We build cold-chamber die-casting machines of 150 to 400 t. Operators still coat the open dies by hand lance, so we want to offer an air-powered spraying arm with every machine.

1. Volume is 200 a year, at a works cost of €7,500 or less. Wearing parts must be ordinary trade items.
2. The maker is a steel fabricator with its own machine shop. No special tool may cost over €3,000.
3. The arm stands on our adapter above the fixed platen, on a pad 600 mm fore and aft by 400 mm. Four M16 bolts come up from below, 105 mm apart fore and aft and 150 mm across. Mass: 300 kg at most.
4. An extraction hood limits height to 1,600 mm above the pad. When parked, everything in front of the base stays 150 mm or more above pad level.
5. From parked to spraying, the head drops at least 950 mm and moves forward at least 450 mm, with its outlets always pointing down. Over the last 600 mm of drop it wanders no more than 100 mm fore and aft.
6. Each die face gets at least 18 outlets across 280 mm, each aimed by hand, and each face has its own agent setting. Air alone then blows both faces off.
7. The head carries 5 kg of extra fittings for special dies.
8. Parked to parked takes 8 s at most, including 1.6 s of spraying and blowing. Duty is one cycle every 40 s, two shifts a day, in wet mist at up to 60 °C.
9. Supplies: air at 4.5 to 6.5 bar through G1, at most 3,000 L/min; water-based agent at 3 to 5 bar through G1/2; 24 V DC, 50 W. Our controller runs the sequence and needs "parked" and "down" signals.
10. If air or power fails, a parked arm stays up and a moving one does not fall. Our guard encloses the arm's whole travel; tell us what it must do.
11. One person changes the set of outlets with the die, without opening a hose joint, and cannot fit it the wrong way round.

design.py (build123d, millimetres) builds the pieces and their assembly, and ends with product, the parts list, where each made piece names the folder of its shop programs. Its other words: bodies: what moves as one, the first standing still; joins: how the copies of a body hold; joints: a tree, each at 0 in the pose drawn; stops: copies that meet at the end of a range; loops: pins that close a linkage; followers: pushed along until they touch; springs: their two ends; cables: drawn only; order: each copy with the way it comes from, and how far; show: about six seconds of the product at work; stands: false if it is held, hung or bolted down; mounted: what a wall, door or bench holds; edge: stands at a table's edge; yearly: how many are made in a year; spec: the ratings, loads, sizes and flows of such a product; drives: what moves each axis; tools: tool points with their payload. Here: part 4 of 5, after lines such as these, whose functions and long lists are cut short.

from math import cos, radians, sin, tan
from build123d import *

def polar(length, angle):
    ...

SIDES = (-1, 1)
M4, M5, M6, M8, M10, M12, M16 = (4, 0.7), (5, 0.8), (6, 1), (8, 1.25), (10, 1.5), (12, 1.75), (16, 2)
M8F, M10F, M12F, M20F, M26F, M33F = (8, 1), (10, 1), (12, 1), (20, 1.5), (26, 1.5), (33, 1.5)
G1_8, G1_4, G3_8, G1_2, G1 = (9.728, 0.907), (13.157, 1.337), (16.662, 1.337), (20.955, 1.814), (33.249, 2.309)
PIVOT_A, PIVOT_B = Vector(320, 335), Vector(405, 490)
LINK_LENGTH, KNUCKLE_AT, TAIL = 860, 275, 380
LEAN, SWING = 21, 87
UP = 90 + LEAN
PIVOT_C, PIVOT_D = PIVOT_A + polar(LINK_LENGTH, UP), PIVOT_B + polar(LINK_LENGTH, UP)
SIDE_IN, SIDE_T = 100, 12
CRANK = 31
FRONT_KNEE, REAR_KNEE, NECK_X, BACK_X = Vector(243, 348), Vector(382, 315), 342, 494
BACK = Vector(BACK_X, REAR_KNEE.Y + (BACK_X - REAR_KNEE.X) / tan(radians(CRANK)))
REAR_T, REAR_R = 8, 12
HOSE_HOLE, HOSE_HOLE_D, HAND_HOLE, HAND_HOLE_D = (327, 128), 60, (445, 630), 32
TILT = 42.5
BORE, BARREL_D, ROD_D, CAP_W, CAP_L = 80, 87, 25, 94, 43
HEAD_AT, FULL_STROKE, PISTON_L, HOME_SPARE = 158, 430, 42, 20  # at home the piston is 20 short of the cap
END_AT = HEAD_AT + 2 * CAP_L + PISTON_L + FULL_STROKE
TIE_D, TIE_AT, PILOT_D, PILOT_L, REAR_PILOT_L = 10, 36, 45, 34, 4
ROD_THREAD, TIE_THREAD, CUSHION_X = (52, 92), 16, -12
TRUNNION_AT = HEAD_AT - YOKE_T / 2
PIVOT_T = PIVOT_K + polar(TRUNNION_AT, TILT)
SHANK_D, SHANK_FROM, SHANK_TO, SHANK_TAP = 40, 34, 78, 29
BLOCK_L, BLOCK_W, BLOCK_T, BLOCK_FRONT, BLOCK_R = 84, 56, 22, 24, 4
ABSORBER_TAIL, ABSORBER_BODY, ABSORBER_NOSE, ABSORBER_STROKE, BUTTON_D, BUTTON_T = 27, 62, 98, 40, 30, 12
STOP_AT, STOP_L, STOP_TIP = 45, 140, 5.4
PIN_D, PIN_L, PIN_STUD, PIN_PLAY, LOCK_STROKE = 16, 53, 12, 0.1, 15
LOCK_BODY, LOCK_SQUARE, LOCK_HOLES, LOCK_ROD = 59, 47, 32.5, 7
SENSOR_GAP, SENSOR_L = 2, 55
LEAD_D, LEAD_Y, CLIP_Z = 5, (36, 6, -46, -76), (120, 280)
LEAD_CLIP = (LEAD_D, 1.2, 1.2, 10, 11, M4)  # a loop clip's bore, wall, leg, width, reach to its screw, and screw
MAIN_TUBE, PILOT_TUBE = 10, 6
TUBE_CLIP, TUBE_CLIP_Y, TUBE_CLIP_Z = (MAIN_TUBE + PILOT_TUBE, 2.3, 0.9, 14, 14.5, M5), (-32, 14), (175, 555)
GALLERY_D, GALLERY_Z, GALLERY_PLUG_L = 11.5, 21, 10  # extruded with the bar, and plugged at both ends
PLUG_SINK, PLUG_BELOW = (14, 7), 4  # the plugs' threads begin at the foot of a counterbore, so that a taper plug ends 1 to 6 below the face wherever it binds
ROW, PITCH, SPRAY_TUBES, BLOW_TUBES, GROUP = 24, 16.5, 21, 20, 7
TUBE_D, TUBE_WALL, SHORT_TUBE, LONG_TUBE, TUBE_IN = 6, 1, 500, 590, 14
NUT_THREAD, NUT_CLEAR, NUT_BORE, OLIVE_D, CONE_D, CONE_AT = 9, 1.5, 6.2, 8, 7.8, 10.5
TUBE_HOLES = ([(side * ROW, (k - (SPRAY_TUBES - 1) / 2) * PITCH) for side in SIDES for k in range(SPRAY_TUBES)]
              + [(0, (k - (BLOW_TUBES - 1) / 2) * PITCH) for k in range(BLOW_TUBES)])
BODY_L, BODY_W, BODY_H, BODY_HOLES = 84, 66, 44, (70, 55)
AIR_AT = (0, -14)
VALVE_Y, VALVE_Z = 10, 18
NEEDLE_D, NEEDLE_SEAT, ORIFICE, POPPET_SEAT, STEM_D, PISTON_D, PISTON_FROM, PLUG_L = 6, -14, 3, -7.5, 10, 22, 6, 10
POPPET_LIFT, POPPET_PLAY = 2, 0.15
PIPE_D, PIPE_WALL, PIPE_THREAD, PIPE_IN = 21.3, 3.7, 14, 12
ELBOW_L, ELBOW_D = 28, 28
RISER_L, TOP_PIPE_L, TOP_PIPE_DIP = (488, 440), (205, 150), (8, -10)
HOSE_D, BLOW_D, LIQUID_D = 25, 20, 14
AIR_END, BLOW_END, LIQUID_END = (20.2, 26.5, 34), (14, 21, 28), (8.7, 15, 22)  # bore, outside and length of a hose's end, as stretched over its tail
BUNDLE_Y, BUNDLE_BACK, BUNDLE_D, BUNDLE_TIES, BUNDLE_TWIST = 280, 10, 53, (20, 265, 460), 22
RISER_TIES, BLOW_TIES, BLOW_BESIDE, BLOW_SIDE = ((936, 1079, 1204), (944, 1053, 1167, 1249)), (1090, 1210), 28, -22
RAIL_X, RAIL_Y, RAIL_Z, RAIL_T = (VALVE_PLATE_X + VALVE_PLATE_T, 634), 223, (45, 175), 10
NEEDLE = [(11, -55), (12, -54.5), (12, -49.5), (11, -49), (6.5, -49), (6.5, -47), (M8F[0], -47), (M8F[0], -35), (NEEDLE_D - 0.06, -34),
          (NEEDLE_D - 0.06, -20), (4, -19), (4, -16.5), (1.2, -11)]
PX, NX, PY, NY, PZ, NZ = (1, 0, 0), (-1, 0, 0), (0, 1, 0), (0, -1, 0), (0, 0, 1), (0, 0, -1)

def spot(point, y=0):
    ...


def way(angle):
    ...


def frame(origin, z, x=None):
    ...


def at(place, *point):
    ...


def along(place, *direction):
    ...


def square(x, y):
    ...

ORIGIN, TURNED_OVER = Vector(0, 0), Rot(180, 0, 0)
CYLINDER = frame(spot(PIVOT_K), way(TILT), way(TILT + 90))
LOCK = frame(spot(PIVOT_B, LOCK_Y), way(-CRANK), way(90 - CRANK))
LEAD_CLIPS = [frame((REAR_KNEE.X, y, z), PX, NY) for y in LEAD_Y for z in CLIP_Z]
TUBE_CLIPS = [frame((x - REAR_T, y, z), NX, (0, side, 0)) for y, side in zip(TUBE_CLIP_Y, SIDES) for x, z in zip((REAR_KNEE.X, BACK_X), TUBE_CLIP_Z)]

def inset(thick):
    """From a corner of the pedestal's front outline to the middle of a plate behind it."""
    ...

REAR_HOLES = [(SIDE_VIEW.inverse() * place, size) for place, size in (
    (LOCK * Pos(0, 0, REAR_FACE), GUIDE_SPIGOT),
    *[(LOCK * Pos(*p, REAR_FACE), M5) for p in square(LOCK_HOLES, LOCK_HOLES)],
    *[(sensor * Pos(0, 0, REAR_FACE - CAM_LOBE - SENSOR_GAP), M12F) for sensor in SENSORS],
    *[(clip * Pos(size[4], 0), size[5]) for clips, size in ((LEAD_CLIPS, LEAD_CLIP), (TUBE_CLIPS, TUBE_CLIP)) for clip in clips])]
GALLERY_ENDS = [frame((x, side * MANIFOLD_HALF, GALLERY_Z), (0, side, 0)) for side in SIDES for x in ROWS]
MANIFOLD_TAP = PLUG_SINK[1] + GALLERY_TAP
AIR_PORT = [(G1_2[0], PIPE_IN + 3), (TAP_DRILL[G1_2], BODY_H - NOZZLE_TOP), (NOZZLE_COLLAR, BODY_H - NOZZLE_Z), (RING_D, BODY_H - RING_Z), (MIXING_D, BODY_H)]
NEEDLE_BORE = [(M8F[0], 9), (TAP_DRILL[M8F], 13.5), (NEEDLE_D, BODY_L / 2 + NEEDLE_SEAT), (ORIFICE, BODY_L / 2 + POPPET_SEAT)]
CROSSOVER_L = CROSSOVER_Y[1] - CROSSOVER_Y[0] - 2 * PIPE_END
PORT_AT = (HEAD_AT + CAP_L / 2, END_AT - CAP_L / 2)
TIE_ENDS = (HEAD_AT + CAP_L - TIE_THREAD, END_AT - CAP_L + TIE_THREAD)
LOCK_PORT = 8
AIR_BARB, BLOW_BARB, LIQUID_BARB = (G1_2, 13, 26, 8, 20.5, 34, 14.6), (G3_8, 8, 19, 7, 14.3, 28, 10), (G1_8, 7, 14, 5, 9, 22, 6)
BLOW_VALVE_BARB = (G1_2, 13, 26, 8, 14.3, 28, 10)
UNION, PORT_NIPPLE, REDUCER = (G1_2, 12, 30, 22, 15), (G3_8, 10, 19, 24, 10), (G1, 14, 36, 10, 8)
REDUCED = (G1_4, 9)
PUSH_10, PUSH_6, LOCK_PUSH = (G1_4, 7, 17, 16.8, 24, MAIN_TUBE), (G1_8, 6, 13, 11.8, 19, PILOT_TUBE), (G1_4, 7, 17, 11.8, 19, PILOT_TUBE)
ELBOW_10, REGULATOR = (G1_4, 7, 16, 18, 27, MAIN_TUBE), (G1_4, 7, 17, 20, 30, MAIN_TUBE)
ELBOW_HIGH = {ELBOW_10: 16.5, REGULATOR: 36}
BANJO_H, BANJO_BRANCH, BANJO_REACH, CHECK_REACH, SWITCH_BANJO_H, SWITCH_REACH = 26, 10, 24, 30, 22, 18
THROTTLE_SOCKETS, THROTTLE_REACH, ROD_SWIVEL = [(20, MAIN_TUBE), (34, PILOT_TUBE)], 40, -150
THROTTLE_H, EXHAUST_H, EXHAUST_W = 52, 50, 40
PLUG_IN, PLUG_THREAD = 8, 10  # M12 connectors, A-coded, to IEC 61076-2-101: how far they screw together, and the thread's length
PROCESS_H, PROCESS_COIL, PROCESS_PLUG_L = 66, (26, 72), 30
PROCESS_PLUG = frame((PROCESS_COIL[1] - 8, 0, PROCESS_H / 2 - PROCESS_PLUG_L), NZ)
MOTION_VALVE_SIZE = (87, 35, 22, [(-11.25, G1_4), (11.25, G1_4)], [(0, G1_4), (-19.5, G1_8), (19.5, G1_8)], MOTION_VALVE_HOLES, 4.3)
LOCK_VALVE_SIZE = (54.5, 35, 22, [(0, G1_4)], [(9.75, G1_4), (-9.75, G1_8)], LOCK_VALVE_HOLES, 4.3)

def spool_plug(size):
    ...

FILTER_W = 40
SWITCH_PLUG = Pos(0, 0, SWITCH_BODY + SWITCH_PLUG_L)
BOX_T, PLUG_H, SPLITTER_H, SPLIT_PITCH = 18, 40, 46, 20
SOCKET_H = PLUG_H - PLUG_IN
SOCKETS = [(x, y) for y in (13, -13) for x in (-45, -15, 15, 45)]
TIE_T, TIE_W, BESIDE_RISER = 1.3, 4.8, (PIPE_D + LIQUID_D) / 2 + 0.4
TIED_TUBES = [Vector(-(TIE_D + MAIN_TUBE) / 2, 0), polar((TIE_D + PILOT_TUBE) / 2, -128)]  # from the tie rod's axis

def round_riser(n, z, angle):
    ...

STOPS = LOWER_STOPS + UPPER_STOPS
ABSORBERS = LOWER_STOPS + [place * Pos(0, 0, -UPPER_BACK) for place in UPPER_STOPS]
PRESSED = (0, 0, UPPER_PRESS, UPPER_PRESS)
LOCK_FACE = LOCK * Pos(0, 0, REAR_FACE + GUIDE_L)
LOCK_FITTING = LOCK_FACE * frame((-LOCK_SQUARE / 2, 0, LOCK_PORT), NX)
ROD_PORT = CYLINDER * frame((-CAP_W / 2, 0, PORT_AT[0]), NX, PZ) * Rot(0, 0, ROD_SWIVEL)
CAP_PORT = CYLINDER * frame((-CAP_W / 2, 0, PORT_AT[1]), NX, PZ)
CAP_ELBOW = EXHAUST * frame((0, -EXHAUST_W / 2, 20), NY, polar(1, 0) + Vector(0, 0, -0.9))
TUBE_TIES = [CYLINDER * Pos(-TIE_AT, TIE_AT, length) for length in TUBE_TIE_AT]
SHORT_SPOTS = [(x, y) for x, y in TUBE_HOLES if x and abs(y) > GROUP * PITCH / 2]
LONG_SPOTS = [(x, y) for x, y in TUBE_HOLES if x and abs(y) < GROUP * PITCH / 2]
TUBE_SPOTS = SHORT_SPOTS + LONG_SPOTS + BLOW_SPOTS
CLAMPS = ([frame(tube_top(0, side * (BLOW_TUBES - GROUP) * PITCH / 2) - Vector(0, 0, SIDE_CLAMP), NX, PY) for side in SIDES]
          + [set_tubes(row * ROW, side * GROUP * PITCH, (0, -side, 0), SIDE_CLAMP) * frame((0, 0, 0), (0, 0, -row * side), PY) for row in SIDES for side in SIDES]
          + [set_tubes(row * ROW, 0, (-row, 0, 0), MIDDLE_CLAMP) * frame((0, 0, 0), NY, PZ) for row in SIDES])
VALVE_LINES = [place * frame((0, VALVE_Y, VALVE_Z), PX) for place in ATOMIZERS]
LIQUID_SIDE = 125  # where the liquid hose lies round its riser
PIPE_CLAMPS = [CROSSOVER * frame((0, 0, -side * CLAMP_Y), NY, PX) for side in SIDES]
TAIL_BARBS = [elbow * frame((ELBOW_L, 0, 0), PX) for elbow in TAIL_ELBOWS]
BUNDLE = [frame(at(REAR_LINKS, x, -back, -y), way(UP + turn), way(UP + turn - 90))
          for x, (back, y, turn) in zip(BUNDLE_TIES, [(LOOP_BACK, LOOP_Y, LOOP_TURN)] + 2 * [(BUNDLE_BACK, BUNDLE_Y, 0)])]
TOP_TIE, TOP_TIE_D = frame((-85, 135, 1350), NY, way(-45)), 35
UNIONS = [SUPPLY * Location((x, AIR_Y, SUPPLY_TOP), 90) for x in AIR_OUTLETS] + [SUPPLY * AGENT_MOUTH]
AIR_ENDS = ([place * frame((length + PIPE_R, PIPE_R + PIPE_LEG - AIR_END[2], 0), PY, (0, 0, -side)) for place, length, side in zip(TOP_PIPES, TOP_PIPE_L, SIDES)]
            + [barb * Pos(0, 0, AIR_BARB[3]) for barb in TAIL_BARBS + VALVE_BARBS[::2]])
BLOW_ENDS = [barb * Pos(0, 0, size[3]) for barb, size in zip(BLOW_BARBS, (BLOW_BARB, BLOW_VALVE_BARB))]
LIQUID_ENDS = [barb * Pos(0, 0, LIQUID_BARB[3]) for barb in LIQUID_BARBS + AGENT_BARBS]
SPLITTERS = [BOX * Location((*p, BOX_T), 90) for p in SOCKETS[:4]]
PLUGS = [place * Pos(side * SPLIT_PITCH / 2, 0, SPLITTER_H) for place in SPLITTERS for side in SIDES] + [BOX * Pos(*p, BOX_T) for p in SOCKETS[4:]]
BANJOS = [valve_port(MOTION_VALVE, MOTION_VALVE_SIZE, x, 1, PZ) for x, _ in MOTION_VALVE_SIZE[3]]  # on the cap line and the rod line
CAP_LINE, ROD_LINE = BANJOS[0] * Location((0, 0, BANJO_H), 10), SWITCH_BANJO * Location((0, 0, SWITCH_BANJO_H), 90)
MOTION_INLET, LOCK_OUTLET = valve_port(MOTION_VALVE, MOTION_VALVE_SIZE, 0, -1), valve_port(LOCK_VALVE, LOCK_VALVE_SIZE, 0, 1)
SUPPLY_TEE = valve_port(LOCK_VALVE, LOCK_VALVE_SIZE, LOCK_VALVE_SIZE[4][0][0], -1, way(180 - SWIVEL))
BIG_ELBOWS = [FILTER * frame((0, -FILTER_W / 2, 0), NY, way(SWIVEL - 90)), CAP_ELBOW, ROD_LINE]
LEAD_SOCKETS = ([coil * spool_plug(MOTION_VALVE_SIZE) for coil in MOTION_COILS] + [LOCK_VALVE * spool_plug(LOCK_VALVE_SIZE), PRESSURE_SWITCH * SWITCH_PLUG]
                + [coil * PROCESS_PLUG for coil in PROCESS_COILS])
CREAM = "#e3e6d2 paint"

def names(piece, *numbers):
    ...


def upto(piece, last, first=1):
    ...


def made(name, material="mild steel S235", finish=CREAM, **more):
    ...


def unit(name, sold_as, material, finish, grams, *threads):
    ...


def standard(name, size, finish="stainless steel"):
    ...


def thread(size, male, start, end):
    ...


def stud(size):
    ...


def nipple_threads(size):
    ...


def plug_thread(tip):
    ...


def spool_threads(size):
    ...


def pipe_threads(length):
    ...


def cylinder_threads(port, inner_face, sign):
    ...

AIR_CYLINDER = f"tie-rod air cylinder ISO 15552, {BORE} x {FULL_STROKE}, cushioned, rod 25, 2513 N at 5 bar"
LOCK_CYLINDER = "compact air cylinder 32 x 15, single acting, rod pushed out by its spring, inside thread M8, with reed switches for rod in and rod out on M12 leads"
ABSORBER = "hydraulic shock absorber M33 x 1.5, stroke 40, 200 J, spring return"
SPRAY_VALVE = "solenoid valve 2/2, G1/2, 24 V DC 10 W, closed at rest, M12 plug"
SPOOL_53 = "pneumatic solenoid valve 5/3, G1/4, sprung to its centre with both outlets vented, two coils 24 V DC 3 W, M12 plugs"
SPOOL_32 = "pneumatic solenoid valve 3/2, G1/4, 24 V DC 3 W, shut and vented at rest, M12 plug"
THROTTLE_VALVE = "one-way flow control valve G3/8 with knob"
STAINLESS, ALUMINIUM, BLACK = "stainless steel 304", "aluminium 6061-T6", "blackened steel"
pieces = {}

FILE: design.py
for entry in (
    *[made(name) for name in ("Base plate", "Foot plate", "Near side plate", "Far side plate", "Front plate", "Cross bar", "Lower seat", "Upper seat", "Shelf",
                              "Valve plate", "Valve rail", "Hood", "Main housing", "Top housing", "End washer", "Front link", "Striker", "Rear link", "Wedge",
                              "Hose post", "Counterweight", "Knuckle eye", "Saddle", "Cheek", "Far cheek", "Cheek foot", "Carrier cover", "End clamp")],
    made("Rear plate", threads=[thread(size, False, place.position, at(place, 0, 0, -REAR_T)) for place, size in REAR_HOLES if size == M12F]),
    made("Knuckle shank", threads=[thread(M20F, False, SHANK_TO - SHANK_FROM, SHANK_TO - SHANK_FROM - SHANK_TAP)]),
    made("Absorber block", finish=BLACK, threads=[thread(M33F, False, 0, BLOCK_T), thread(M12, False, (STOP_AT, 0, 0), (STOP_AT, 0, BLOCK_T))]),
    *[made(name, finish=BLACK) for name in ("Yoke", "Clamp strip", "Switch cam", "Down cam")],
    *[made(name, "steel C45", BLACK) for name in ("Trunnion", "Lock disc")],
    *[made(name, "steel C45", "zinc steel") for name in ("Main shaft", "Top shaft", "Lock guide")],
    made("Lock pin", "stainless steel 420", "stainless steel"),
    made("Cross shaft", "steel C45", "chrome"),
    made("Trunnion pin", "steel C45"),  # only its head is painted
    *[made(name, STAINLESS, "stainless steel") for name in ("Main spacer", "Top spacer", "Sleeve")],
    made("Poppet spring", STAINLESS, "stainless steel"),
    *[made(name, ALUMINIUM, "aluminium") for name in ("Head plate", "Supply block")],
    made("Manifold", ALUMINIUM, "aluminium", threads=[thread(G1_4, False, at(end, 0, 0, -PLUG_SINK[1]), at(end, 0, 0, -MANIFOLD_TAP)) for end in GALLERY_ENDS]),
    *[made(name, STAINLESS, "stainless steel", threads=pipe_threads(length))
      for name, length in (("Near riser", RISER_L[0]), ("Far riser", RISER_L[1]), ("Crossover pipe", CROSSOVER_L))],
    *[made(name, STAINLESS, "stainless steel", threads=[thread(G1_2, True, 0, (PIPE_THREAD, 0, 0))]) for name in ("Near top pipe", "Far top pipe")],
    *[made(name, "rubber NBR", "black rubber") for name in ("Atomizer gasket", "Seat pad")],
    made("Badge", "aluminium 5052-H32", "#14609e paint"),
    made("Back strip", "brass C260", "brass"),
    made("Atomizer body", ALUMINIUM, "#1d1e21 anodised",
         threads=[thread(G1_2, False, (*AIR_AT, BODY_H), (*AIR_AT, BODY_H - AIR_PORT[0][1])),
                  thread(M8F, False, (-BODY_L / 2, VALVE_Y, VALVE_Z), (NEEDLE_BORE[0][1] - BODY_L / 2, VALVE_Y, VALVE_Z))]),
    *[made(name, "stainless steel 303", "stainless steel") for name in ("Poppet", "Air nozzle")],
    made("Needle", "stainless steel 303", "stainless steel", threads=[thread(M8F, True, NEEDLE[6][1], NEEDLE[7][1])]),

    standard("Dowel", "ISO2338 8x30", "bright steel"), standard("Jack nut", "ISO4035 M8"), standard("Needle nut", "ISO4035 M8x1"),
    standard("Head dowel", "ISO2338 6x16"), standard("Comb pin", "ISO2338 6x10"), standard("Base screw", "ISO10642 M10x35", "zinc steel"), standard("Keeper screw", "ISO4026 M4x20"),
    standard("Foot bolt", "ISO4017 M10x35", CREAM), standard("Housing bolt", "ISO4017 M8x20", CREAM),
    standard("Housing screw", "ISO4762 M5x10"), standard("End bolt", "ISO4017 M10x25", CREAM), standard("Weight bolt", "ISO4017 M12x70", CREAM),
    standard("Rod nut", "ISO4035 M20x1.5", "zinc steel"), standard("Yoke screw", "ISO4762 M10x50", "zinc steel"), standard("Trunnion screw", "ISO10642 M8x20"),
    standard("Saddle screw", "ISO4026 M6x10"), standard("Stop rod", "ROD M12x140", BLACK), standard("Stop nut", "ISO4035 M12", BLACK),
    standard("Disc screw", "ISO4026 M8x12"), standard("Cam screw", "ISO4026 M6x10"), standard("Pin screw", "ISO4026 M6x12"), standard("Lock screw", "ISO4762 M5x100"),
    standard("Head screw", "ISO4762 M8x25", CREAM), standard("Clamp bolt", "ISO4017 M8x25"), standard("Jack screw", "ISO4017 M8x35"),
    standard("Strip screw", "ISO7380 M4x12", "brass"), standard("Atomizer screw", "ISO4762 M5x55", BLACK), standard("Pilot plug", "ISO4026 M6x6"),
    standard("Pipe clamp screw", "ISO4762 M6x45"), standard("Supply screw", "ISO4762 M6x85"), standard("Box screw", "ISO4762 M4x25"),
    standard("Motion valve screw", "ISO4762 M4x30"), standard("Lock valve screw", "ISO4762 M4x30"),
    *[{name: {"bought": size, "material": "rubber NBR", "finish": "black rubber"}}
      for name, size in (("Stem O-ring", "ORING 7x1.5"), ("Piston O-ring", "ORING 18x2"), ("Needle O-ring", "ORING 3.5x1.5"), ("Feed O-ring", "ORING 13x3"))],
    standard("Top inner ring", "BEARING 6205", "bright steel"), standard("Top outer ring", "BEARING 6205", "bright steel"),  # sealed, 2RS
    unit("Main inner ring", "ball bearing 6207-2RS, 35 x 72 x 17", "bearing steel", "bright steel", 90),
    unit("Main outer ring", "ball bearing 6207-2RS, 35 x 72 x 17", "bearing steel", "bright steel", 200),
    unit("Main seal", "shaft seal DIN 3760 42 x 55 x 7, NBR", "rubber NBR", "black rubber", 12),
    unit("Top seal", "shaft seal DIN 3760 32 x 42 x 7, NBR", "rubber NBR", "black rubber", 8),
    unit("Link key", "parallel key DIN6885 AB 8 x 7 x 28, steel C45", "steel C45", "bright steel", 12),
    unit("Lock key", "parallel key DIN6885 A 12 x 8 x 56, steel C45", "steel C45", "bright steel", 40),
    unit("Pin bush", "wrapped bronze bush 16 x 18 x 20, with grease pockets", "phosphor bronze", "bronze", 9),
    unit("Knuckle bush", "sintered bronze bush 30 x 38 x 30, oil-soaked", "sintered bronze", "bronze", 85),
    unit("Trunnion bush", "flanged sintered bush 20 x 26 x 15, flange 32 x 3", "sintered bronze", "bronze", 27),
    unit("Piston rod", AIR_CYLINDER, "steel C45", "chrome", 2600, thread(M20F, True, *ROD_THREAD)),
    unit("Cylinder head", AIR_CYLINDER, "aluminium", "#2f3136 paint", 850, *cylinder_threads(PORT_AT[0], HEAD_AT + CAP_L, -1),
         *[thread(M10, False, (*p, HEAD_AT), (*p, HEAD_AT + TIE_THREAD)) for p in square(2 * TIE_AT, 2 * TIE_AT)]),
    unit("Cylinder cap", AIR_CYLINDER, "aluminium", "#2f3136 paint", 750, *cylinder_threads(PORT_AT[1], END_AT - CAP_L, 1)),
    unit("Cylinder barrel", AIR_CYLINDER, "aluminium", "aluminium", 1200),
    unit("Tie rod", AIR_CYLINDER, "steel", "zinc steel", 330, *[thread(M10, True, z, z - side * TIE_THREAD) for z, side in zip(TIE_ENDS, SIDES)]),
    unit("Cushion screw", AIR_CYLINDER, "brass", "nickel", 20, stud((M10F, 8))),
    unit("Rod throttle", "pilot-operated check valve with one-way flow control and bleed button, G3/8, push-in for 10 mm tube, pilot 6 mm", "brass", "nickel", 150,
         stud((G3_8, 9))),
    unit("Cap check", "pilot-operated check valve with bleed button, G3/8 male both ends, pilot 6 mm", "brass", "nickel", 110, *nipple_threads(PORT_NIPPLE)),
    unit("Port nipple", "hexagon nipple G3/8, long", "brass", "nickel", 55, *nipple_threads(PORT_NIPPLE)),
    unit("Speed controller", THROTTLE_VALVE, "aluminium", "#b5aebc paint", 190, thread(G3_8, False, 0, 12), thread(G3_8, False, THROTTLE_H, THROTTLE_H - 12)),
    unit("Speed knob", THROTTLE_VALVE, "pa6", "#45465a plastic", 15),
    unit("Exhaust valve", "quick exhaust valve G3/8", "zinc", "nickel", 220, thread(G3_8, False, 0, 12),
         thread(G1_4, False, (0, -EXHAUST_W / 2, 20), (0, 9 - EXHAUST_W / 2, 20)),
         thread(G3_8, False, (0, EXHAUST_W / 2, EXHAUST_H - 14), (0, EXHAUST_W / 2 - 9, EXHAUST_H - 14))),
    unit("Exhaust silencer", "pneumatic silencer G3/8, long", "aluminium", "aluminium", 70, stud((G3_8, 7))),
    unit("Absorber body", ABSORBER, "steel", BLACK, 400, thread(M33F, True, -ABSORBER_TAIL, ABSORBER_BODY)),
    unit("Absorber nose", ABSORBER, "steel", "nickel", 170),
    unit("Absorber rod", ABSORBER, "stainless steel", "chrome", 55),
    unit("Absorber button", ABSORBER, "steel", BLACK, 60),
    unit("Absorber nut", "lock nut M33 x 1.5, 41 across flats", "steel", BLACK, 47, thread(M33F, False, 0, 10)),
    unit("Lock cylinder", LOCK_CYLINDER, "aluminium", "aluminium", 260, thread(G1_8, False, (-LOCK_SQUARE / 2, 0, LOCK_PORT), (8 - LOCK_SQUARE / 2, 0, LOCK_PORT))),
    unit("Lock switch", LOCK_CYLINDER, "pa6", "black plastic", 3),
    unit("Lock rod", LOCK_CYLINDER, "stainless steel", "stainless steel", 45, thread(M8, False, -LOCK_ROD - LOCK_STROKE, 14 - LOCK_ROD - LOCK_STROKE)),
    unit("Proximity switch", "inductive proximity switch M12 x 1, range 4 mm, 24 V DC PNP, with lead and M12 plug", "brass", "nickel", 28, thread(M12F, True, 0, SENSOR_L - 10)),
    unit("Switch nut", "lock nut M12 x 1, 17 across flats", "brass", "nickel", 4, thread(M12F, False, 0, 4)),
    unit("Lead clip", "nylon loop clip for a 5 mm lead, screw hole M4", "pa6", "black plastic", 0.7),
    standard("Clip screw", "ISO4762 M4x10"), standard("Tube clip screw", "ISO4762 M5x10"),
    unit("Tube clip", "P-clip 16 mm, band 12 wide, rubber-lined steel, M5", "zinc steel", "black rubber", 8.5),
    unit("Grommet", "rubber grommet for a 60 mm hole, 60 x 52, 12 mm panel", "rubber NBR", "black rubber", 17),
    unit("Tube nut", "compression nut DIN 3871, M10 x 1 male, for 6 mm tube", "brass", "brass", 5, stud((M10F, NUT_THREAD))),
    unit("Olive", "double-cone ring DIN 3862, for 6 mm tube", "brass", "brass", 0.7),
    *[unit(name, f"copper tube {TUBE_D} x {TUBE_WALL}, soft, cut to {length}", "copper", "copper", grams)
      for name, length, grams in (("Short tube", SHORT_TUBE, 70), ("Long tube", LONG_TUBE, 83), ("Blow tube", SHORT_TUBE, 70))],
    unit("Spring plug", "blanking plug M26 x 1.5 with collar, thread 10 long, hexagon socket 12", "stainless steel", "stainless steel", 58, stud((M26F, PLUG_L))),
    unit("Gallery plug", "taper screw plug DIN906 R1/4, stainless, hexagon socket 7", "stainless steel", "stainless steel", 8, stud((G1_4, GALLERY_PLUG_L))),
    unit("Liquid barb", "hose barb fitting G1/8, hose 8 mm, straight, brass", "brass", "nickel", 13, stud(LIQUID_BARB)),
    unit("Blow barb", "hose barb fitting G3/8, hose 13 mm, straight, brass", "brass", "brass", 42, stud(BLOW_BARB)),
    unit("Blow valve barb", "hose barb fitting G1/2, hose 13 mm, straight, brass", "brass", "brass", 74, stud(BLOW_VALVE_BARB)),
    unit("Air barb", "hose barb fitting G1/2, hose 19 mm, straight, brass", "brass", "nickel", 80, stud(AIR_BARB)),
    unit("Pipe elbow", "pipe elbow 1/2 inch, 90 degrees, female", "stainless steel", "stainless steel", 100,
         thread(G1_2, False, -ELBOW_L, PIPE_IN + 2 - ELBOW_L), thread(G1_2, False, (ELBOW_L, 0, 0), (ELBOW_L - PIPE_IN - 2, 0, 0))),
    unit("Pipe clamp", "pipe clamp half DIN 3015, 21.3", "pa6", "black plastic", 16),
    # Each hose is one length: its two ends stand here, and its run under "cables"
    unit("Air hose end", "air hose 19 x 25, 20 bar: its end on the tail", "rubber NBR", "black rubber", 11),
    unit("Blow hose end", "air hose 13 x 20, 20 bar: its end on the tail", "rubber NBR", "black rubber", 7),
    unit("Liquid hose end", "water and oil hose 8 x 14, 20 bar: its end on the tail", "rubber NBR", "black rubber", 3),
    unit("Air hose clip", "worm-drive hose clip 20 to 32, 12 wide", "stainless steel", "stainless steel", 18),
    unit("Blow hose clip", "worm-drive hose clip 16 to 27, 12 wide", "stainless steel", "stainless steel", 17),
    unit("Liquid hose clip", "worm-drive hose clip 10 to 16, 9 wide", "stainless steel", "stainless steel", 11),
    unit("Riser tie", "nylon cable tie, 4.8 wide, drawn round pipe and hose", "pa66", "white plastic", 1.5),
    unit("Bundle tie", "nylon cable tie, 4.8 wide, drawn round four hoses", "pa66", "white plastic", 1.8),
    unit("Blow tie", "nylon cable tie, 4.8 wide, drawn round pipe and blow hose", "pa66", "white plastic", 1.5),
    unit("Top tie", "nylon cable tie, 4.8 wide, drawn round two hoses", "pa66", "white plastic", 1.3),
    unit("Tube tie", "nylon cable tie, 4.8 wide, drawn round a tie rod and two air tubes", "pa66", "white plastic", 0.7),
    unit("Valve union", "cone-seat union G1/2, male both ends, with union nut", "brass", "brass", 115, *nipple_threads(UNION)),
    unit("Filter nipple", "reducing nipple G1 to G1/4", "brass", "brass", 190, stud(REDUCER), thread(REDUCED[0], True, REDUCER[3], REDUCER[3] + REDUCED[1])),
    unit("Process valve", SPRAY_VALVE, "brass", "brass", 400, thread(G1_2, False, 0, 14), thread(G1_2, False, PROCESS_H, PROCESS_H - 14)),
    unit("Process coil", SPRAY_VALVE, "pa6 over copper", "black plastic", 150, plug_thread(PROCESS_PLUG)),
    unit("Strainer", "Y strainer G1/2, male and female, 0.25 mm mesh", "brass", "brass", 170, stud((G1_2, 12)), thread(G1_2, False, 58, 45)),
    unit("Pressure switch", "pressure switch G1/8, 1 to 10 bar, 24 V DC, M12 plug", "brass", "nickel", 90, stud((G1_8, 7)), plug_thread(SWITCH_PLUG)),
    unit("Filter regulator", "air filter regulator G1/4, 0.5 to 8.5 bar", "aluminium", "#8d9094 paint", 220,
         thread(G1_8, False, (FILTER_W / 2, 0, 0), (FILTER_W / 2 - 10, 0, 0)),
         *[thread(G1_4, False, (0, side * FILTER_W / 2, 0), (0, side * (FILTER_W / 2 - 10), 0)) for side in SIDES]),
    unit("Motion valve", SPOOL_53, "aluminium", "aluminium", 150, *spool_threads(MOTION_VALVE_SIZE)),
    unit("Motion coil", SPOOL_53, "pa6 over copper", "black plastic", 98, plug_thread(spool_plug(MOTION_VALVE_SIZE))),
    unit("Lock valve", SPOOL_32, "aluminium", "aluminium", 90, *spool_threads(LOCK_VALVE_SIZE)),
    unit("Lock coil", SPOOL_32, "pa6 over copper", "black plastic", 98, plug_thread(spool_plug(LOCK_VALVE_SIZE))),
    unit("Large fitting", "push-in pneumatic fitting G1/4, 10 mm tube, straight, 10 bar", "brass", "nickel", 29, stud(PUSH_10)),
    unit("Small fitting", "push-in pneumatic fitting G1/8, 6 mm tube, straight, 10 bar", "brass", "nickel", 14, stud(PUSH_6)),
    unit("Lock valve fitting", "push-in pneumatic fitting G1/4, 6 mm tube, straight, 10 bar", "brass", "nickel", 20, stud(LOCK_PUSH)),
    unit("Supply tee", "push-in branch tee G1/4, two 10 mm tubes, swivelling, 10 bar", "brass", "nickel", 36, stud(ELBOW_10)),
    unit("Large elbow", "push-in elbow G1/4, 10 mm tube, swivelling, 10 bar", "brass", "nickel", 28, stud(ELBOW_10)),
    unit("Lowering regulator", "screw-in pressure regulator with return check, G1/4, push-in for 10 mm tube, 1 to 8 bar", "brass", "nickel", 75, stud(REGULATOR)),
    unit("Pilot banjo", "banjo fitting G1/4 male and female, push-in branch for 6 mm tube, 10 bar", "brass", "nickel", 40, stud((G1_4, 7)),
         thread(G1_4, False, BANJO_H, BANJO_H - 9)),
    unit("Switch banjo", "banjo fitting G1/4 male and female, branch G1/8 female, 10 bar", "brass", "nickel", 40, stud((G1_4, 7)),
         thread(G1_4, False, SWITCH_BANJO_H, SWITCH_BANJO_H - 9), thread(G1_8, False, (SWITCH_REACH, 0, BANJO_BRANCH), (SWITCH_REACH - 9, 0, BANJO_BRANCH))),
    unit("Gauge", "gauge for the filter regulator, 40 mm dial, 0 to 10 bar, G1/8", "mild steel S235", "black paint", 72, stud((G1_8, 8))),
    unit("Silencer", "pneumatic silencer G1/8, sintered, flat", "brass", "bronze", 8, stud((G1_8, 6))),
    unit("Distribution box", "M12 distribution box, 8 sockets, M23 trunk connector, 24 V 2 A a socket, IP67", "pbt", "black plastic", 210,
         *[thread(M12F, False, (*p, BOX_T), (*p, BOX_T - 9)) for p in SOCKETS]),
    unit("Splitter", "M12 Y-splitter, A-coded, one plug to two sockets, signals on pins 4 and 2, 4 A, IP67", "tpu", "black plastic", 30, stud((M12F, PLUG_IN)),
         *[thread(M12F, False, (side * SPLIT_PITCH / 2, 0, SPLITTER_H), (side * SPLIT_PITCH / 2, 0, SPLITTER_H - 9)) for side in SIDES]),
    # Eight leads are cordsets, with a plug at one end and a socket at the other; the other four are the switches' own, with a plug
    unit("Lead plug", "M12 plug, A-coded, 4 pins, moulded on its lead", "tpu", "black plastic", 14, stud((M12F, PLUG_IN))),
    unit("Lead socket", "M12 socket, A-coded, 4 pins, moulded on its cordset", "tpu", "black plastic", 14, thread(M12F, False, -PLUG_IN, 0)),
):
    pieces.update(entry)


def turning_with(shaft, kind, first, *ends):
    """A shaft with its inner rings, spacers and keys."""
    return [shaft, *names(f"{kind} inner ring", first, first + 1), *names(f"{kind} spacer", first, first + 1), *names("Link key", *ends),
            *names("End washer", *ends), *names("End bolt", *ends)]


bodies = {
    "frame": ["Base plate-1"],
    "front links": [*upto("Front link", 2), *upto("Striker", 2),
                    *turning_with("Main shaft-1", "Main", 1, 1, 2), *turning_with("Top shaft-1", "Top", 1, 5, 6),
                    "Cross shaft-1", *upto("Sleeve", 2), *names("End washer", 9, 10), *names("End bolt", 9, 10)],
    "rear links": [*upto("Rear link", 2), *upto("Wedge", 2),
                   *turning_with("Main shaft-2", "Main", 3, 3, 4), *turning_with("Top shaft-2", "Top", 3, 7, 8),
                   "Counterweight-1", *upto("Weight bolt", 4), "Lock disc-1", *upto("Lock key", 2), "Disc screw-1", "Switch cam-1", "Down cam-1", *upto("Cam screw", 2),
                   "Crossover pipe-1", *names("Pipe elbow", 3, 4), *upto("Pipe clamp", 4), *upto("Pipe clamp screw", 4), *upto("Air barb", 2),
                   *names("Air hose end", 3, 4), *names("Air hose clip", 3, 4), *upto("Hose post", 2), *upto("Bundle tie", len(BUNDLE))],
    "carrier": [copy for piece, count in (
        ("Cheek", 1), ("Far cheek", 1), ("Cheek foot", 2), ("Carrier cover", 1), ("Top housing", 4), ("Housing screw", 16), ("Top outer ring", 4), ("Top seal", 4), ("Head screw", 4),
        ("Head plate", 1), ("Feed O-ring", 3), ("Manifold", 1), ("Gallery plug", 6), ("End clamp", 2), ("Clamp bolt", 4), ("Jack screw", 4), ("Jack nut", 4),
        ("Head dowel", 2), ("Comb pin", 2), ("Air nozzle", 2), ("Keeper screw", 2), ("Olive", len(TUBE_HOLES)),
        ("Tube nut", len(TUBE_HOLES)), ("Needle nut", 2), ("Blow hose end", 1), ("Blow hose clip", 1), ("Liquid hose end", 2), ("Liquid hose clip", 2),
        ("Short tube", len(SHORT_SPOTS)), ("Long tube", len(LONG_SPOTS)), ("Blow tube", BLOW_TUBES), ("Clamp strip", 8), ("Back strip", 8), ("Strip screw", 16),
        ("Atomizer body", 2), ("Atomizer gasket", 2), ("Atomizer screw", 8), ("Poppet spring", 2), ("Spring plug", 2), ("Needle", 2), ("Needle O-ring", 2), ("Pilot plug", 4),
        ("Liquid barb", 2), ("Blow barb", 1), ("Near riser", 1), ("Far riser", 1), ("Near top pipe", 1), ("Far top pipe", 1), ("Pipe elbow", 2), ("Air hose end", 2),
        ("Air hose clip", 2), ("Riser tie", 7), ("Blow tie", 2), ("Top tie", 1)) for copy in upto(piece, count)],
    "cylinder": ["Cylinder head-1", "Cylinder barrel-1", "Cylinder cap-1", *upto("Tie rod", 4), *upto("Cushion screw", 2), "Yoke-1", *upto("Yoke screw", 4),
                 *upto("Trunnion bush", 2), "Saddle-1", *upto("Saddle screw", 2), "Rod throttle-1", "Cap check-1", "Port nipple-1", "Speed controller-1", "Speed knob-1",
                 "Exhaust valve-1", "Exhaust silencer-1", "Large elbow-2", *upto("Tube tie", 2)],
    "piston": ["Piston rod-1", "Rod nut-1", "Knuckle eye-1", "Knuckle shank-1", *upto("Knuckle bush", 2)],
    "lock pin": ["Lock rod-1", "Lock pin-1"],
    **{f"plunger {n}": [f"Absorber rod-{n}", f"Absorber button-{n}"] for n in (1, 2, 3, 4)},
    **{f"poppet {n}": [f"Poppet-{n}", f"Seat pad-{n}", f"Stem O-ring-{n}", f"Piston O-ring-{n}"] for n in (1, 2)},
}

# The tail under each hose's end, by kind of hose
TAILS = {"Air": ["Near top pipe-1", "Far top pipe-1", *upto("Air barb", 4)], "Blow": ["Blow barb-1", "Blow valve barb-1"], "Liquid": upto("Liquid barb", 4)}
TUBES = upto("Short tube", len(SHORT_SPOTS)) + upto("Long tube", len(LONG_SPOTS)) + upto("Blow tube", BLOW_TUBES)

# Welds are MAG fillet welds, and the foot plate is welded from above only, so that the pedestal stands flat.
# Each upper seat is welded through to its shelf, and on both faces to its side plate, with the fillet carried round the top.
# Pipe threads and plugs are sealed and locked with anaerobic sealant; screws without a lock nut get medium thread locker.
# Steel screws and the stop rods are 8.8, stainless screws A2-70. End bolts take 30 N m, jack screws 5, and the strip screws 0.3,
# since the strips bear on the soft tubes on both sides of each screw.
joins = [
    *[[plate, side, "weld"] for plate in ("Foot plate-1", "Front plate-1", "Rear plate-1", "Cross bar-1") for side in ("Near side plate-1", "Far side plate-1")],
    ["Rear plate-1", "Foot plate-1", "weld"], ["Valve plate-1", "Far side plate-1", "weld"], ["Hood-1", "Valve plate-1", "weld"], ["Valve rail-1", "Valve plate-1", "weld"],
    *[join for n, side, cheek in ((1, "Near side plate-1", "Cheek-1"), (2, "Far side plate-1", "Far cheek-1")) for join in (
        [f"Lower seat-{n}", side, "weld"], [f"Shelf-{n}", side, "weld"], [f"Upper seat-{n}", f"Shelf-{n}", "weld"], [f"Upper seat-{n}", side, "weld"],
        [f"Striker-{n}", f"Front link-{n}", "weld"], [f"Wedge-{n}", f"Rear link-{n}", "weld"],
        [f"Cheek foot-{n}", cheek, "weld"], ["Carrier cover-1", cheek, "weld"],
        [f"Pin bush-{n}", "Lock guide-1", "press"], [f"Head dowel-{n}", "Head plate-1", "press"],
        [f"Comb pin-{n}", f"End clamp-{n}", "press"], [f"Air nozzle-{n}", f"Atomizer body-{n}", "glue"], [f"Seat pad-{n}", f"Poppet-{n}", "glue"],
        [f"Blow tie-{n}", "Near riser-1", "tie"], [f"Tube tie-{n}", "Tie rod-2", "tie"], [f"Bundle tie-{n + 1}", f"Hose post-{n}", "linked"],
        [f"Knuckle bush-{n}", "Knuckle eye-1", "press"], [f"Trunnion bush-{n}", "Yoke-1", "press"], [f"Dowel-{n}", "Base plate-1", "press"])],
    ["Knuckle shank-1", "Knuckle eye-1", "weld"], ["Badge-1", "Front plate-1", "glue"],
    *[join for kind in ("Main", "Top") for n in (1, 2, 3, 4) for join in (
        [f"{kind} outer ring-{n}", f"{kind} housing-{n}", "press"], [f"{kind} seal-{n}", f"{kind} housing-{n}", "press"],
        [f"{kind} inner ring-{n}", f"{kind} shaft-{(n + 1) // 2}", "press"])],
    *[[f"Olive-{n}", tube, "crimp"] for n, tube in enumerate(TUBES, 1)],  # swaged by its nut, one turn past finger-tight
    *[join for kind, tails in TAILS.items() for n, tail in enumerate(tails, 1) for join in (
        [f"{kind} hose clip-{n}", f"{kind} hose end-{n}", "clamp"], [f"{kind} hose end-{n}", tail, "clamp"])],
    *[[f"Riser tie-{n}", "Near riser-1" if n <= len(RISER_TIES[0]) else "Far riser-1", "tie"] for n in range(1, 8)],
    ["Hose post-1", "Rear link-2", "weld"], ["Hose post-2", "Rear link-2", "weld"],
]

LOWERED_K = PIVOT_A + polar(KNUCKLE_AT, UP + SWING)
STROKE = (PIVOT_T - LOWERED_K).length - TRUNNION_AT


def hinge(name, on, moves, point, low, high, **more):
    return {"name": name, "type": "hinge", "on": on, "moves": moves, "at": spot(point), "axis": NY, "range": [low, high], **more}


def slide(name, on, moves, place, low, high, **more):
    return {"name": name, "type": "slide", "on": on, "moves": moves, "at": place.position, "axis": along(place, 0, 0, 1), "range": [low, high], **more}


UNLOCKED = {"after": {"lock": LOCK_STROKE}}
joints = [
    hinge("lower", "frame", "front links", PIVOT_A, 0, SWING, holds_by=["Lock pin-1", "Lock disc-1"], **UNLOCKED),
    hinge("balance", "frame", "rear links", PIVOT_B, 0, SWING, **UNLOCKED),
    hinge("level", "front links", "carrier", PIVOT_C, -SWING, 0, **UNLOCKED),
    hinge("rock", "frame", "cylinder", PIVOT_T, -5, 17, **UNLOCKED),
    slide("stroke", "cylinder", "piston", CYLINDER * Pos(0, 0, HEAD_AT) * TURNED_OVER, 0, STROKE, **UNLOCKED),
    slide("lock", "frame", "lock pin", LOCK_FACE, 0, LOCK_STROKE),
    *[slide(f"absorber {n}", "frame", f"plunger {n}", place * Pos(0, 0, ABSORBER_NOSE), press - ABSORBER_STROKE, press)
      for n, (place, press) in enumerate(zip(ABSORBERS, PRESSED), 1)],
    *[slide(f"poppet {n}", "carrier", f"poppet {n}", line, 0, POPPET_LIFT, holds_by="load") for n, line in enumerate(VALVE_LINES, 1)],
]


def put(copy, source=None, travel=None, **more):
    step = {"put": [copy] if isinstance(copy, str) else copy, **more}
    return {**step, "from": source, "travel": travel} if source else step


def fit(copy, place, travel, sign=1):
    """Along the z of its place."""
    return put(copy, along(place, 0, 0, sign), travel)


def group(name, *steps):
    return {"group": name, "steps": list(steps)}


def pivot_end(kind, n, screw):
    """Seal and bearing go into the housing, and that onto its shaft's end."""
    out, back = (NY, PY) if n % 2 else (PY, NY)
    return [group(f"{kind} bearing {n}", put(f"{kind} housing-{n}"), put(f"{kind} seal-{n}", back, 35), put([f"{kind} outer ring-{n}", f"{kind} inner ring-{n}"], back, 25)),
            put(f"@{kind} bearing {n}", out, 130), put(upto(screw, 4 * n, 4 * n - 3), out, 35), put(f"{kind} spacer-{n}", out, 110)]


def link_ends(*ends):
    out = NY if ends[0] % 2 else PY
    return [put(names("End washer", *ends), out, 15), put(names("End bolt", *ends), out, 35)]


def stop_unit(n):
    place = STOPS[n - 1]
    return [group(f"stop {n}", put(names("Absorber body", n) + names("Absorber nose", n) + names("Absorber rod", n) + names("Absorber button", n)),
                  fit(f"Absorber block-{n}", place, 60, -1), fit(f"Stop rod-{n}", place, 50), fit(f"Stop nut-{n}", place, 130)),
            fit(f"@stop {n}", place, 50), fit(f"Absorber nut-{n}", place, 30, -1)]


def atomizer(n):
    return [group(f"poppet {n}", put(f"Poppet-{n}"), put(f"Seat pad-{n}", NX, 5), put(f"Stem O-ring-{n}", in_place="opened"), put(f"Piston O-ring-{n}", in_place="opened")),
            group(f"needle {n}", put(f"Needle-{n}"), put(f"Needle nut-{n}", PX, 40), put(f"Needle O-ring-{n}", in_place="opened")),
            group(f"atomizer {n}", put(f"Atomizer body-{n}"), put(f"Air nozzle-{n}", PZ, 40), put(f"@poppet {n}", PX, 65), put(f"Poppet spring-{n}", PX, 35),
                  put(f"Spring plug-{n}", PX, 15), put(f"@needle {n}", NX, 35), put(f"Keeper screw-{n}", PZ, 30), put(names("Pilot plug", 2 * n - 1, 2 * n), PY, 10))]


def tube_row(row):
    """From one end to the other: each joint is made up while the spanner still has its next port empty."""
    numbers = sorted((y, n) for n, (x, y) in enumerate(TUBE_SPOTS, 1) if x == row)
    return [step for _, n in numbers for step in (put(f"Olive-{n}", NZ, 15), put(f"Tube nut-{n}", NZ, 15), put(TUBES[n - 1], NZ, 25))]


def tube_clamp(n):
    place = CLAMPS[n - 1]
    return [put(f"Back strip-{n}", PY if place.position.Y > 0 else NY, 300), fit(f"Clamp strip-{n}", place, 10), fit(names("Strip screw", 2 * n - 1, 2 * n), place, 14)]


AXIAL, ACROSS = way(TILT), way(TILT + 90)
order = [
    group("base", put("Base plate-1"), put(upto("Dowel", 2), PZ, 30)),
    group("pedestal", put("Foot plate-1"), put("Near side plate-1", NY, 50), put("Far side plate-1", PY, 50), put("Rear plate-1", PX, 200), put("Front plate-1", NX, 200),
          put("Cross bar-1", NX, 50), put("Lower seat-1", NY, 50), put("Lower seat-2", PY, 50), put("Shelf-1", NY, 50),
          put("Shelf-2", PY, 50), put(upto("Upper seat", 2), PZ, 50),
          put("Valve plate-1", PY, 50), put("Hood-1", PY, 180), put("Valve rail-1", PX, 50)),
    group("stand", put("@pedestal"), *[step for n in (1, 2, 3, 4) for step in stop_unit(n)], put("@base", NZ, 50), put(upto("Base screw", 2), NZ, 40),
          put(upto("Foot bolt", 4), PZ, 40)),
    put("@stand"), put("Badge-1", NX, 10),

    put("Main shaft-1", NY, 320), *pivot_end("Main", 1, "Housing bolt"), *pivot_end("Main", 2, "Housing bolt"),
    group("shaft B", put("Main shaft-2"), put(upto("Lock key", 2), way(UP), 15), put("Lock disc-1", PY, 140), put("Disc screw-1", way(UP), 25),
          put("Switch cam-1", NY, 140), put("Down cam-1", NY, 120), put(upto("Cam screw", 2), way(UP + 180), 15)),
    put("@shaft B", PY, 320), *pivot_end("Main", 3, "Housing bolt"), *pivot_end("Main", 4, "Housing bolt"),
    put(upto("Link key", 4), way(UP), 15),
    group("lock", put(["Lock cylinder-1", "Lock rod-1", *upto("Lock switch", 2)]), fit("Lock pin-1", LOCK, 20, -1), fit("Small fitting-1", LOCK_FITTING, 15)),
    group("guide", put("Lock guide-1"), fit("Pin bush-2", LOCK, 45, -1), fit("Pin bush-1", LOCK, 25, -1)),
    fit("@guide", LOCK, 35), fit("@lock", LOCK, 80), fit(upto("Lock screw", 4), LOCK, 105),
    *[step for n in (1, 2) for step in (group(f"switch {n}", put(f"Proximity switch-{n}"), fit(f"Switch nut-{n}", LOCK, 45)), fit(f"@switch {n}", LOCK, 30))],

    put(upto("Lead clip", len(LEAD_CLIPS)), PX, 10), put(upto("Clip screw", len(LEAD_CLIPS)), PX, 15),
    put("Grommet-1", PY, 20), put(upto("Tube clip", len(TUBE_CLIPS)), NX, 25), put(upto("Tube clip screw", len(TUBE_CLIPS)), NX, 15),

    group("knuckle", put("Knuckle eye-1"), put("Knuckle shank-1", AXIAL, 20), put("Knuckle bush-1", NY, 40), put("Knuckle bush-2", PY, 40)),
    group("yoke", put("Yoke-1"), put("Trunnion bush-1", NY, 30), put("Trunnion bush-2", PY, 30)),
    group("cylinder", put(["Cylinder head-1", "Cylinder barrel-1", "Cylinder cap-1", *upto("Tie rod", 4), *upto("Cushion screw", 2), "Piston rod-1"]),
          put("@yoke", -AXIAL, 120), put(upto("Yoke screw", 4), -AXIAL, 55), put("Rod nut-1", -AXIAL, 45), put("@knuckle", -AXIAL, 40),
          put("Saddle-1", ACROSS, 40), put("Saddle screw-1", PY, 15), put("Saddle screw-2", NY, 15),
          fit("Rod throttle-1", ROD_PORT, 15), fit("Cap check-1", CAP_PORT, 15), fit(["Speed controller-1", "Speed knob-1"], CAP_PORT, 15),
          fit("Port nipple-1", CAP_PORT, 15), fit("Exhaust valve-1", CAP_PORT, 15), put("Exhaust silencer-1", PY, 15), put("Large elbow-2", NY, 15)),
    put("Trunnion-1", PY, 20), put(upto("Trunnion screw", 4), NY, 30), put("Trunnion-2", NY, 20), put(upto("Trunnion screw", 8, 5), PY, 30),
    put("@cylinder", AXIAL, 350), put("Trunnion pin-1", NY, 70), put("Trunnion pin-2", PY, 70), put(upto("Pin screw", 2), PX, 15),

    group("carrier frame", put("Carrier cover-1"), put("Cheek-1", NY, 30), put("Far cheek-1", PY, 30), put("Cheek foot-1", NY, 30), put("Cheek foot-2", PY, 30)),
    group("carrier", put("@carrier frame"), put(upto("Top shaft", 2), NY, 280), *[step for n in (1, 2, 3, 4) for step in pivot_end("Top", n, "Housing screw")],
          put(upto("Link key", 8, 5), way(UP + 180), 15)),
    *[group(f"front link {n}", put(f"Front link-{n}"), put(f"Striker-{n}", way(UP + 90), 30)) for n in (1, 2)],
    group("rear link 1", put("Rear link-1"), put("Wedge-1", PX, 30)),
    group("rear link 2", put("Rear link-2"), put("Wedge-2", PX, 30), put(upto("Hose post", 2), PY, 20)),
    put("@front link 2", PY, 50), put("Sleeve-2", NX, 150), put("Cross shaft-1", NY, 360), put("Sleeve-1", NY, 150), put("@carrier", NY, 50),
    put("@front link 1", NY, 50), put("@rear link 1", NY, 50), put("@rear link 2", path=[(0, 32, 0), (0, 0, 55), (0, 80, 0)]),
    *link_ends(1, 3, 5, 7, 9), *link_ends(2, 4, 6, 8, 10),
    group("motion valve", put(["Motion valve-1", *upto("Motion coil", 2)]), put(upto("Silencer", 2), PZ, 15), put("Large fitting-1", PZ, 15), put(upto("Pilot banjo", 2), NZ, 15),
          put("Switch banjo-1", NZ, 15), put("Large elbow-3", NZ, 15), put("Lowering regulator-1", NZ, 15), put("Pressure switch-1", NY, 15)),
    group("lock valve", put(["Lock valve-1", "Lock coil-1"]), put("Silencer-3", PX, 15), put("Supply tee-1", PX, 15), put("Lock valve fitting-1", NX, 15)),

    put("@motion valve", PX, 260), put(upto("Motion valve screw", 2), NY, 35), put("@lock valve", PX, 110), put(upto("Lock valve screw", 2), NY, 35),
    put(upto("Lead socket", 4), NY, 15),
    put("Counterweight-1", way(UP - 90), 70), put(upto("Weight bolt", 4), way(UP + 90), 75),

    *atomizer(1), *atomizer(2),
    group("comb", put("Manifold-1"), put(upto("Gallery plug", 3), NY, 20), put(upto("Gallery plug", 6, 4), PY, 20), *tube_row(0), *tube_clamp(1), *tube_clamp(2),
          *tube_row(-ROW), *tube_row(ROW), *[step for n in range(3, 9) for step in tube_clamp(n)], put(upto("Feed O-ring", 3), PZ, 10)),
    group("end clamp 1", put("End clamp-1"), put("Comb pin-1", PY, 15)), group("end clamp 2", put("End clamp-2"), put("Comb pin-2", NY, 15)),
    *[group(f"jack {n}", put(f"Jack screw-{n}"), put(f"Jack nut-{n}", PZ, 20)) for n in (1, 2, 3, 4)],
    group("head", put("Head plate-1"), put(upto("Atomizer gasket", 2), PZ, 10), put("@atomizer 1", PZ, 10), put("@atomizer 2", PZ, 10), put(upto("Atomizer screw", 8), PZ, 60),
          put(upto("Liquid barb", 2), PZ, 15), put("Blow barb-1", PZ, 15), put(upto("Head dowel", 2), PZ, 15), put("@end clamp 1", NY, 30), put("@end clamp 2", PY, 30),
          put(upto("Clamp bolt", 2), NY, 30), put(upto("Clamp bolt", 4, 3), PY, 30), put("@comb", path=[(0, 0, -1.5), (-120, 0, 0)]),
          *[put(f"@jack {n}", NZ, 20) for n in (1, 2, 3, 4)]),
    put("@head", NZ, 90), put(upto("Head screw", 4), PZ, 30), put(["Near riser-1", "Far riser-1"], PZ, 20), put(upto("Pipe elbow", 2), PZ, 20),
    put("Near top pipe-1", NY, 20), put("Far top pipe-1", PY, 20),
    group("crossover", put("Crossover pipe-1"), put("Pipe elbow-3", NY, 20), put("Pipe elbow-4", PY, 20),
          *[fit(f"Air barb-{n}", barb, 20) for n, barb in enumerate(TAIL_BARBS, 1)]),
    fit(names("Pipe clamp", 1, 3), PIPE_CLAMPS[0], 10), fit("@crossover", PIPE_CLAMPS[0], 30), fit(names("Pipe clamp", 2, 4), PIPE_CLAMPS[0], 30),
    fit(upto("Pipe clamp screw", 4), PIPE_CLAMPS[0], 50),

    group("supply", put("Supply block-1"), put("Gallery plug-7", PX, 15), put("Filter nipple-1", PX, 20), put("Filter regulator-1", PX, 15), put("Large elbow-1", PX, 15),
          put("Gauge-1", PY, 15), put(names("Liquid barb", 3, 4), PZ, 15),
          *[step for n, union in enumerate(UNIONS, 1) for step in (fit(f"Valve union-{n}", union, 20), fit([f"Process valve-{n}", f"Process coil-{n}"], union, 20))],
          put("Strainer-1", PY, 20), put(names("Air barb", 3, 4) + ["Blow valve barb-1"], PZ, 20)),
    put("@supply", PY, 100), put(upto("Supply screw", 3), PY, 90),
    put("Distribution box-1", PY, 100), put(upto("Box screw", 2), PY, 30), put(upto("Lead plug", 12, 9), PY, 15), put(upto("Splitter", 4), PY, 60),
    put(upto("Lead plug", 8), PY, 15), *[fit(f"Lead socket-{n}", place, 15) for n, place in enumerate(LEAD_SOCKETS[4:], 5)],
    *[step for kind, ends in (("Air", AIR_ENDS), ("Blow", BLOW_ENDS), ("Liquid", LIQUID_ENDS)) for n, place in enumerate(ends, 1) for step in (
        fit(f"{kind} hose end-{n}", place, 35), fit(f"{kind} hose clip-{n}", place, 30))],
    put(upto("Riser tie", 7) + upto("Blow tie", 2) + upto("Bundle tie", len(BUNDLE)) + upto("Tube tie", 2) + ["Top tie-1"], in_place="tied"),
]


def via(body, point, direction):
    return [body, Vector(point), Vector(direction).normalized()]


def leaves(body, place, z):
    return via(body, at(place, 0, 0, z), along(place, 0, 0, 1))


def enters(body, place, z):
    return via(body, at(place, 0, 0, z), along(place, 0, 0, -1))


def elbow_mouth(place, size):
    return place * frame((size[4], 0, ELBOW_HIGH[size]), PX)


def line(d, *through, finish="#26272b rubber"):
    return {"d": d, "finish": finish, "through": list(through)}


def fixed(point, direction):
    return via("frame", point, direction)


def in_bundle(back, out):
    return [leaves("rear links", tie * Rot(0, 0, k * BUNDLE_TWIST) * Pos(back, out), 0) for k, tie in enumerate(BUNDLE, 1)]


def beside_riser(n, z, reach=BESIDE_RISER, side=LIQUID_SIDE):
    return via("carrier", at(round_riser(n, z, side), reach, 0), NZ)


def on_cylinder(up, y, length, direction=PZ):
    return via("cylinder", at(CYLINDER, up, -y, length), along(CYLINDER, *direction))


def through_grommet(x, z):
    """From the middle of the far side plate's hole."""
    return fixed(spot(HOSE_HOLE + Vector(x, z), SIDE_IN + SIDE_T / 2), (0.2, -1, 0.1))


def in_clips(pair, d):
    """Through the pair's two clips, and between them close along the rear plate, clear of both shafts and the cams."""
    y, stand = TUBE_CLIP_Y[pair] + (-PILOT_TUBE if d == MAIN_TUBE else MAIN_TUBE) / 2, REAR_T + TUBE_CLIP[1] + TUBE_CLIP[0] / 2
    low, high = [knee - inset(2 * stand) for knee in (REAR_KNEE, BACK)]
    slope = way(90 - CRANK)
    return [fixed((low.X, y, TUBE_CLIP_Z[0]), PZ), fixed((low.X, y, CLIP_Z[1]), PZ), fixed(spot(low, y) + slope * 40, slope), fixed(spot(high, y) - slope * 40, slope),
            fixed((high.X, y, TUBE_CLIP_Z[1]), PZ)]


def in_ties(n):
    return [leaves("cylinder", tie * Pos(TIED_TUBES[n]), 0) for tie in TUBE_TIES]


def lead(n, *through):
    return line(LEAD_D, leaves("frame", PLUGS[n], PLUG_H), *through, finish="#3a3b3f plastic")


def under_the_rail(n):
    """From a splitter, round under the box, to the rail's inner side."""
    tail, shift = at(PLUGS[n], 0, 0, PLUG_H), 4 * SIDES[n % 2]
    r = (tail.Z - 12) / 2
    return [fixed(tail + Vector(shift / 2, r, -r), NZ), fixed(tail + Vector(shift, 0, -2 * r), NY), fixed((tail.X + shift, RAIL_Y - RAIL_T, tail.Z - 2 * r), NY)]


def cordset(n, socket, *through):
    return lead(n, *(under_the_rail(n) if n < 2 * len(SPLITTERS) else []), *through, enters("frame", LEAD_SOCKETS[socket], SOCKET_H))


def switch_lead(n, *last):
    """Over the base, and up the rear plate in two clips."""
    under, y, up = under_the_rail(n), LEAD_Y[n], REAR_KNEE.X + LEAD_CLIP[1] + LEAD_D / 2
    x = under[-1][1].X
    return lead(n, *under, fixed((x, 168, 24), NY), fixed((x, y + 60, 24), NY), fixed((up + 4, y, 80), (-0.15, 0, 1)), *[fixed((up, y, clip), PZ) for clip in CLIP_Z], *last)


def pilot_mouth(n):
    return leaves("frame", BANJOS[n] * frame((BANJO_REACH, 0, BANJO_BRANCH), PX), 0)


ROD_MOUTH, ROD_PILOT = [enters("cylinder", ROD_PORT * frame((THROTTLE_REACH, 0, z), PX), 0) for z, _ in THROTTLE_SOCKETS]

# Air: 4.5 to 6.5 bar at the supply block's G1 port. Three 2/2 valves feed the near spray (by the crossover pipe), the blow row and the far spray; spray and blow
# take turns. The filter regulator, set to 5 bar by its gauge, feeds a tee: one leg to the 3/2 lock valve, whose outlet draws the lock pin, the other to the
# 5/3 motion valve, whose centre vents both lines. So the arm can be driven against its home stop while the pin is in.
# Each cylinder port has a check valve that the other line's pressure opens: with the motion valve centred, the air dumped or a tube off, both shut and trap the
# cylinder's air. That is let out by their bleed buttons, with the arm locked or on its lower stops.
# Lowering takes 3 bar, from the regulator on the cap line. Set the throttles, which meter the air that leaves, to 1.6 s down and 2.1 s up; the lower pair of
# absorbers then takes about 90 J of its 390, and the upper pair 110 J of its 390, or 210 J with 5 kg more on the head.
# Lifting from the lower stops with 5 kg and the hoses takes 1,690 N: 75% of the pull at 5 bar, 83% at 4.5.
# Agent: 3 to 5 bar at the strainer's G1/2 port, through a fourth 2/2 valve to both atomizers, whose poppets open with the spray air.
# Electrics: 24 V DC from the cabinet's supply, fused there at 3 A, by the M23 trunk connector. Each switch and coil has an M12 cordset of its own, 4 x 0.34 mm2.
# The lower sockets take Y-splitters: 1 reed switches for pin in and pin out, 2 home and down switches, 3 raising coil (0.13 A) and pressure switch,
# 4 lowering coil and lock coil (0.13 A each). Upper sockets: 5 near spray, 6 blow, 7 far spray and 8 agent coil (0.42 A each).
# Each coil has a PLC output and each switch an input.
# Unlocking: at home the arm is 67 to 88 N m out of balance, and leans on the pin once the rod side has leaked or been bled. So before every unlock the PLC
# switches the raising coil on, until the pressure switch on the rod line has shown 4 bar for 0.5 s. The arm then lies on its home stop with the pin free in the
# notch, and the rod side is full to brake the descent. Only then is the pin drawn, and only with the pin out is the lowering coil switched on.
# The PLC frees the casting machine only while home and pin in both show. After a bleed on the lower stops it first fills the cap side, in short pulses.
# Stopping: the stop button and the guard switch work a safety relay that cuts all coils. The motion valve centres, the checks shut, air and agent shut, and at
# home the pin drops in. Trapped air is a spring, not a brake: stopped at full speed the arm runs on up to 30 degrees (460 mm at the head) when lowering and
# 41 degrees (620 mm) when raising, swings back, and then hangs with up to 310 N m on the air. So the cell's guard encloses the whole swing and is locked shut
# (ISO 14119): it opens only with the arm at home and the pin in, or at rest on its lower stops, and the dies can't close on an arm that is stopped on its way.
# Nothing moves again, when power or air returns, until the relay is reset and a start is given.
# The cylinder rocks from -5 to 16 degrees, and its tubes bend only in their free loops. The cap pair has 245 mm from the upper clip to the first tie, which are
# 180 to 230 apart, and keeps a radius of 43; the rod tube has 230 mm for a span of 135 and keeps 37, its pilot 200 mm and 32.
# The points between a hose's ties say only how it lies: it slides to its own curve as the arm swings, simplified. Over the whole swing the far spray hose, 550 long
# from its barb to the first post, keeps a radius of 150, the blow hose and the 640 long feed to the crossover 115, and the near hose has 80 to spare.
cables = [
    line(HOSE_D, leaves("frame", AIR_ENDS[4], AIR_END[2]), via("rear links", (545, 226, 548), (1, -0.1, 0.2)), via("rear links", (690, 210, 474), (0.36, -0.1, -0.93)),
         enters("rear links", AIR_ENDS[3], AIR_END[2])),
    line(HOSE_D, leaves("rear links", AIR_ENDS[2], AIR_END[2]), via("rear links", (355, -375, 520), (-0.62, -0.3, 0.72)), via("rear links", (125, -420, 855), (-0.4, 0.1, 0.9)),
         via("rear links", (65, -280, 1205), (-0.25, 0.3, 0.92)), enters("carrier", AIR_ENDS[0], AIR_END[2]), finish="#3b3a48 rubber"),
    line(HOSE_D, leaves("frame", AIR_ENDS[5], AIR_END[2]), *in_bundle(0, -14), via("rear links", (190, 315, 1200), (-0.45, 0.25, 0.86)),
         enters("carrier", AIR_ENDS[1], AIR_END[2])),
    line(BLOW_D, leaves("frame", BLOW_ENDS[1], BLOW_END[2]), *in_bundle(-10.5, 9), via("carrier", (-5, 262, 1300), (-0.8, -0.25, 0.5)),
         leaves("carrier", TOP_TIE * Pos(7, 0), 0), *[beside_riser(0, z, BLOW_BESIDE, BLOW_SIDE) for z in BLOW_TIES[::-1]], enters("carrier", BLOW_ENDS[0], BLOW_END[2])),
    line(LIQUID_D, leaves("frame", LIQUID_ENDS[2], LIQUID_END[2]), *in_bundle(6, 14.5), via("carrier", (-8, 268, 1326), (-0.8, -0.25, 0.5)),
         leaves("carrier", TOP_TIE * Pos(-10, 0), 0), beside_riser(0, 1250), beside_riser(0, RISER_TIES[0][0]), enters("carrier", LIQUID_ENDS[0], LIQUID_END[2])),
    line(LIQUID_D, leaves("frame", LIQUID_ENDS[3], LIQUID_END[2]), *in_bundle(15, 2.5), via("carrier", (-5, 286, 1338), (-0.8, -0.3, 0.4)),
         via("carrier", (-110, 207, 1353), (-0.7, -0.7, -0.2)), via("carrier", (-146, 151, 1299), (0.15, -0.4, -0.9)), beside_riser(1, 1240),
         beside_riser(1, RISER_TIES[1][0]), enters("carrier", LIQUID_ENDS[1], LIQUID_END[2])),

    line(MAIN_TUBE, leaves("frame", elbow_mouth(BIG_ELBOWS[0], ELBOW_10), 0), fixed((687, 255, 52), (-0.2, -0.5, -0.85)), fixed((666, 214, 31), (-0.5, -0.85, 0.15)),
         fixed((646, 183, 70), (-0.2, -0.2, 0.95)), enters("frame", elbow_mouth(SUPPLY_TEE, ELBOW_10), 0)),
    line(MAIN_TUBE, leaves("frame", elbow_mouth(SUPPLY_TEE * Rot(0, 0, 180), ELBOW_10), 0), fixed((605, 220, 220), NX), fixed((535, 208, 208), (-1, -0.1, -0.3)),
         enters("frame", MOTION_INLET, PUSH_10[4])),
    line(MAIN_TUBE, leaves("frame", elbow_mouth(CAP_LINE, REGULATOR), 0), fixed((451, 132, 34), (-1, -0.2, 0)), fixed((378, 149, 43), (-1, 0.4, 0.4)),
         fixed((329, 156, 83), (-0.7, -0.4, 1)), through_grommet(-10, -10), fixed((345, 22, 112), (0.4, -1, 0.1)), *in_clips(0, MAIN_TUBE),
         fixed((445, -35, 605), (-0.8, 0, 0.6)), fixed((402, -35, 648), (-0.4, 0, 0.9)), on_cylinder(-55, -35, 200, (0.2, 0, 1)), *in_ties(0),
         enters("cylinder", elbow_mouth(CAP_ELBOW, ELBOW_10), 0)),
    line(MAIN_TUBE, leaves("frame", elbow_mouth(ROD_LINE, ELBOW_10), 0), fixed((391, 200, 43), (-1, -0.2, 0.5)), fixed((342, 174, 84), (-0.7, -0.9, 1)),
         through_grommet(6, -8), fixed((352, 50, 126), (0.3, -1, 0.2)), *in_clips(1, MAIN_TUBE),
         fixed((462, 40, 599), (-0.5, 0.8, 0.4)), fixed((421, 77, 606), (-0.95, 0.3, 0)), on_cylinder(-85, 64, 122, (0.6, 0.75, -0.2)), ROD_MOUTH),
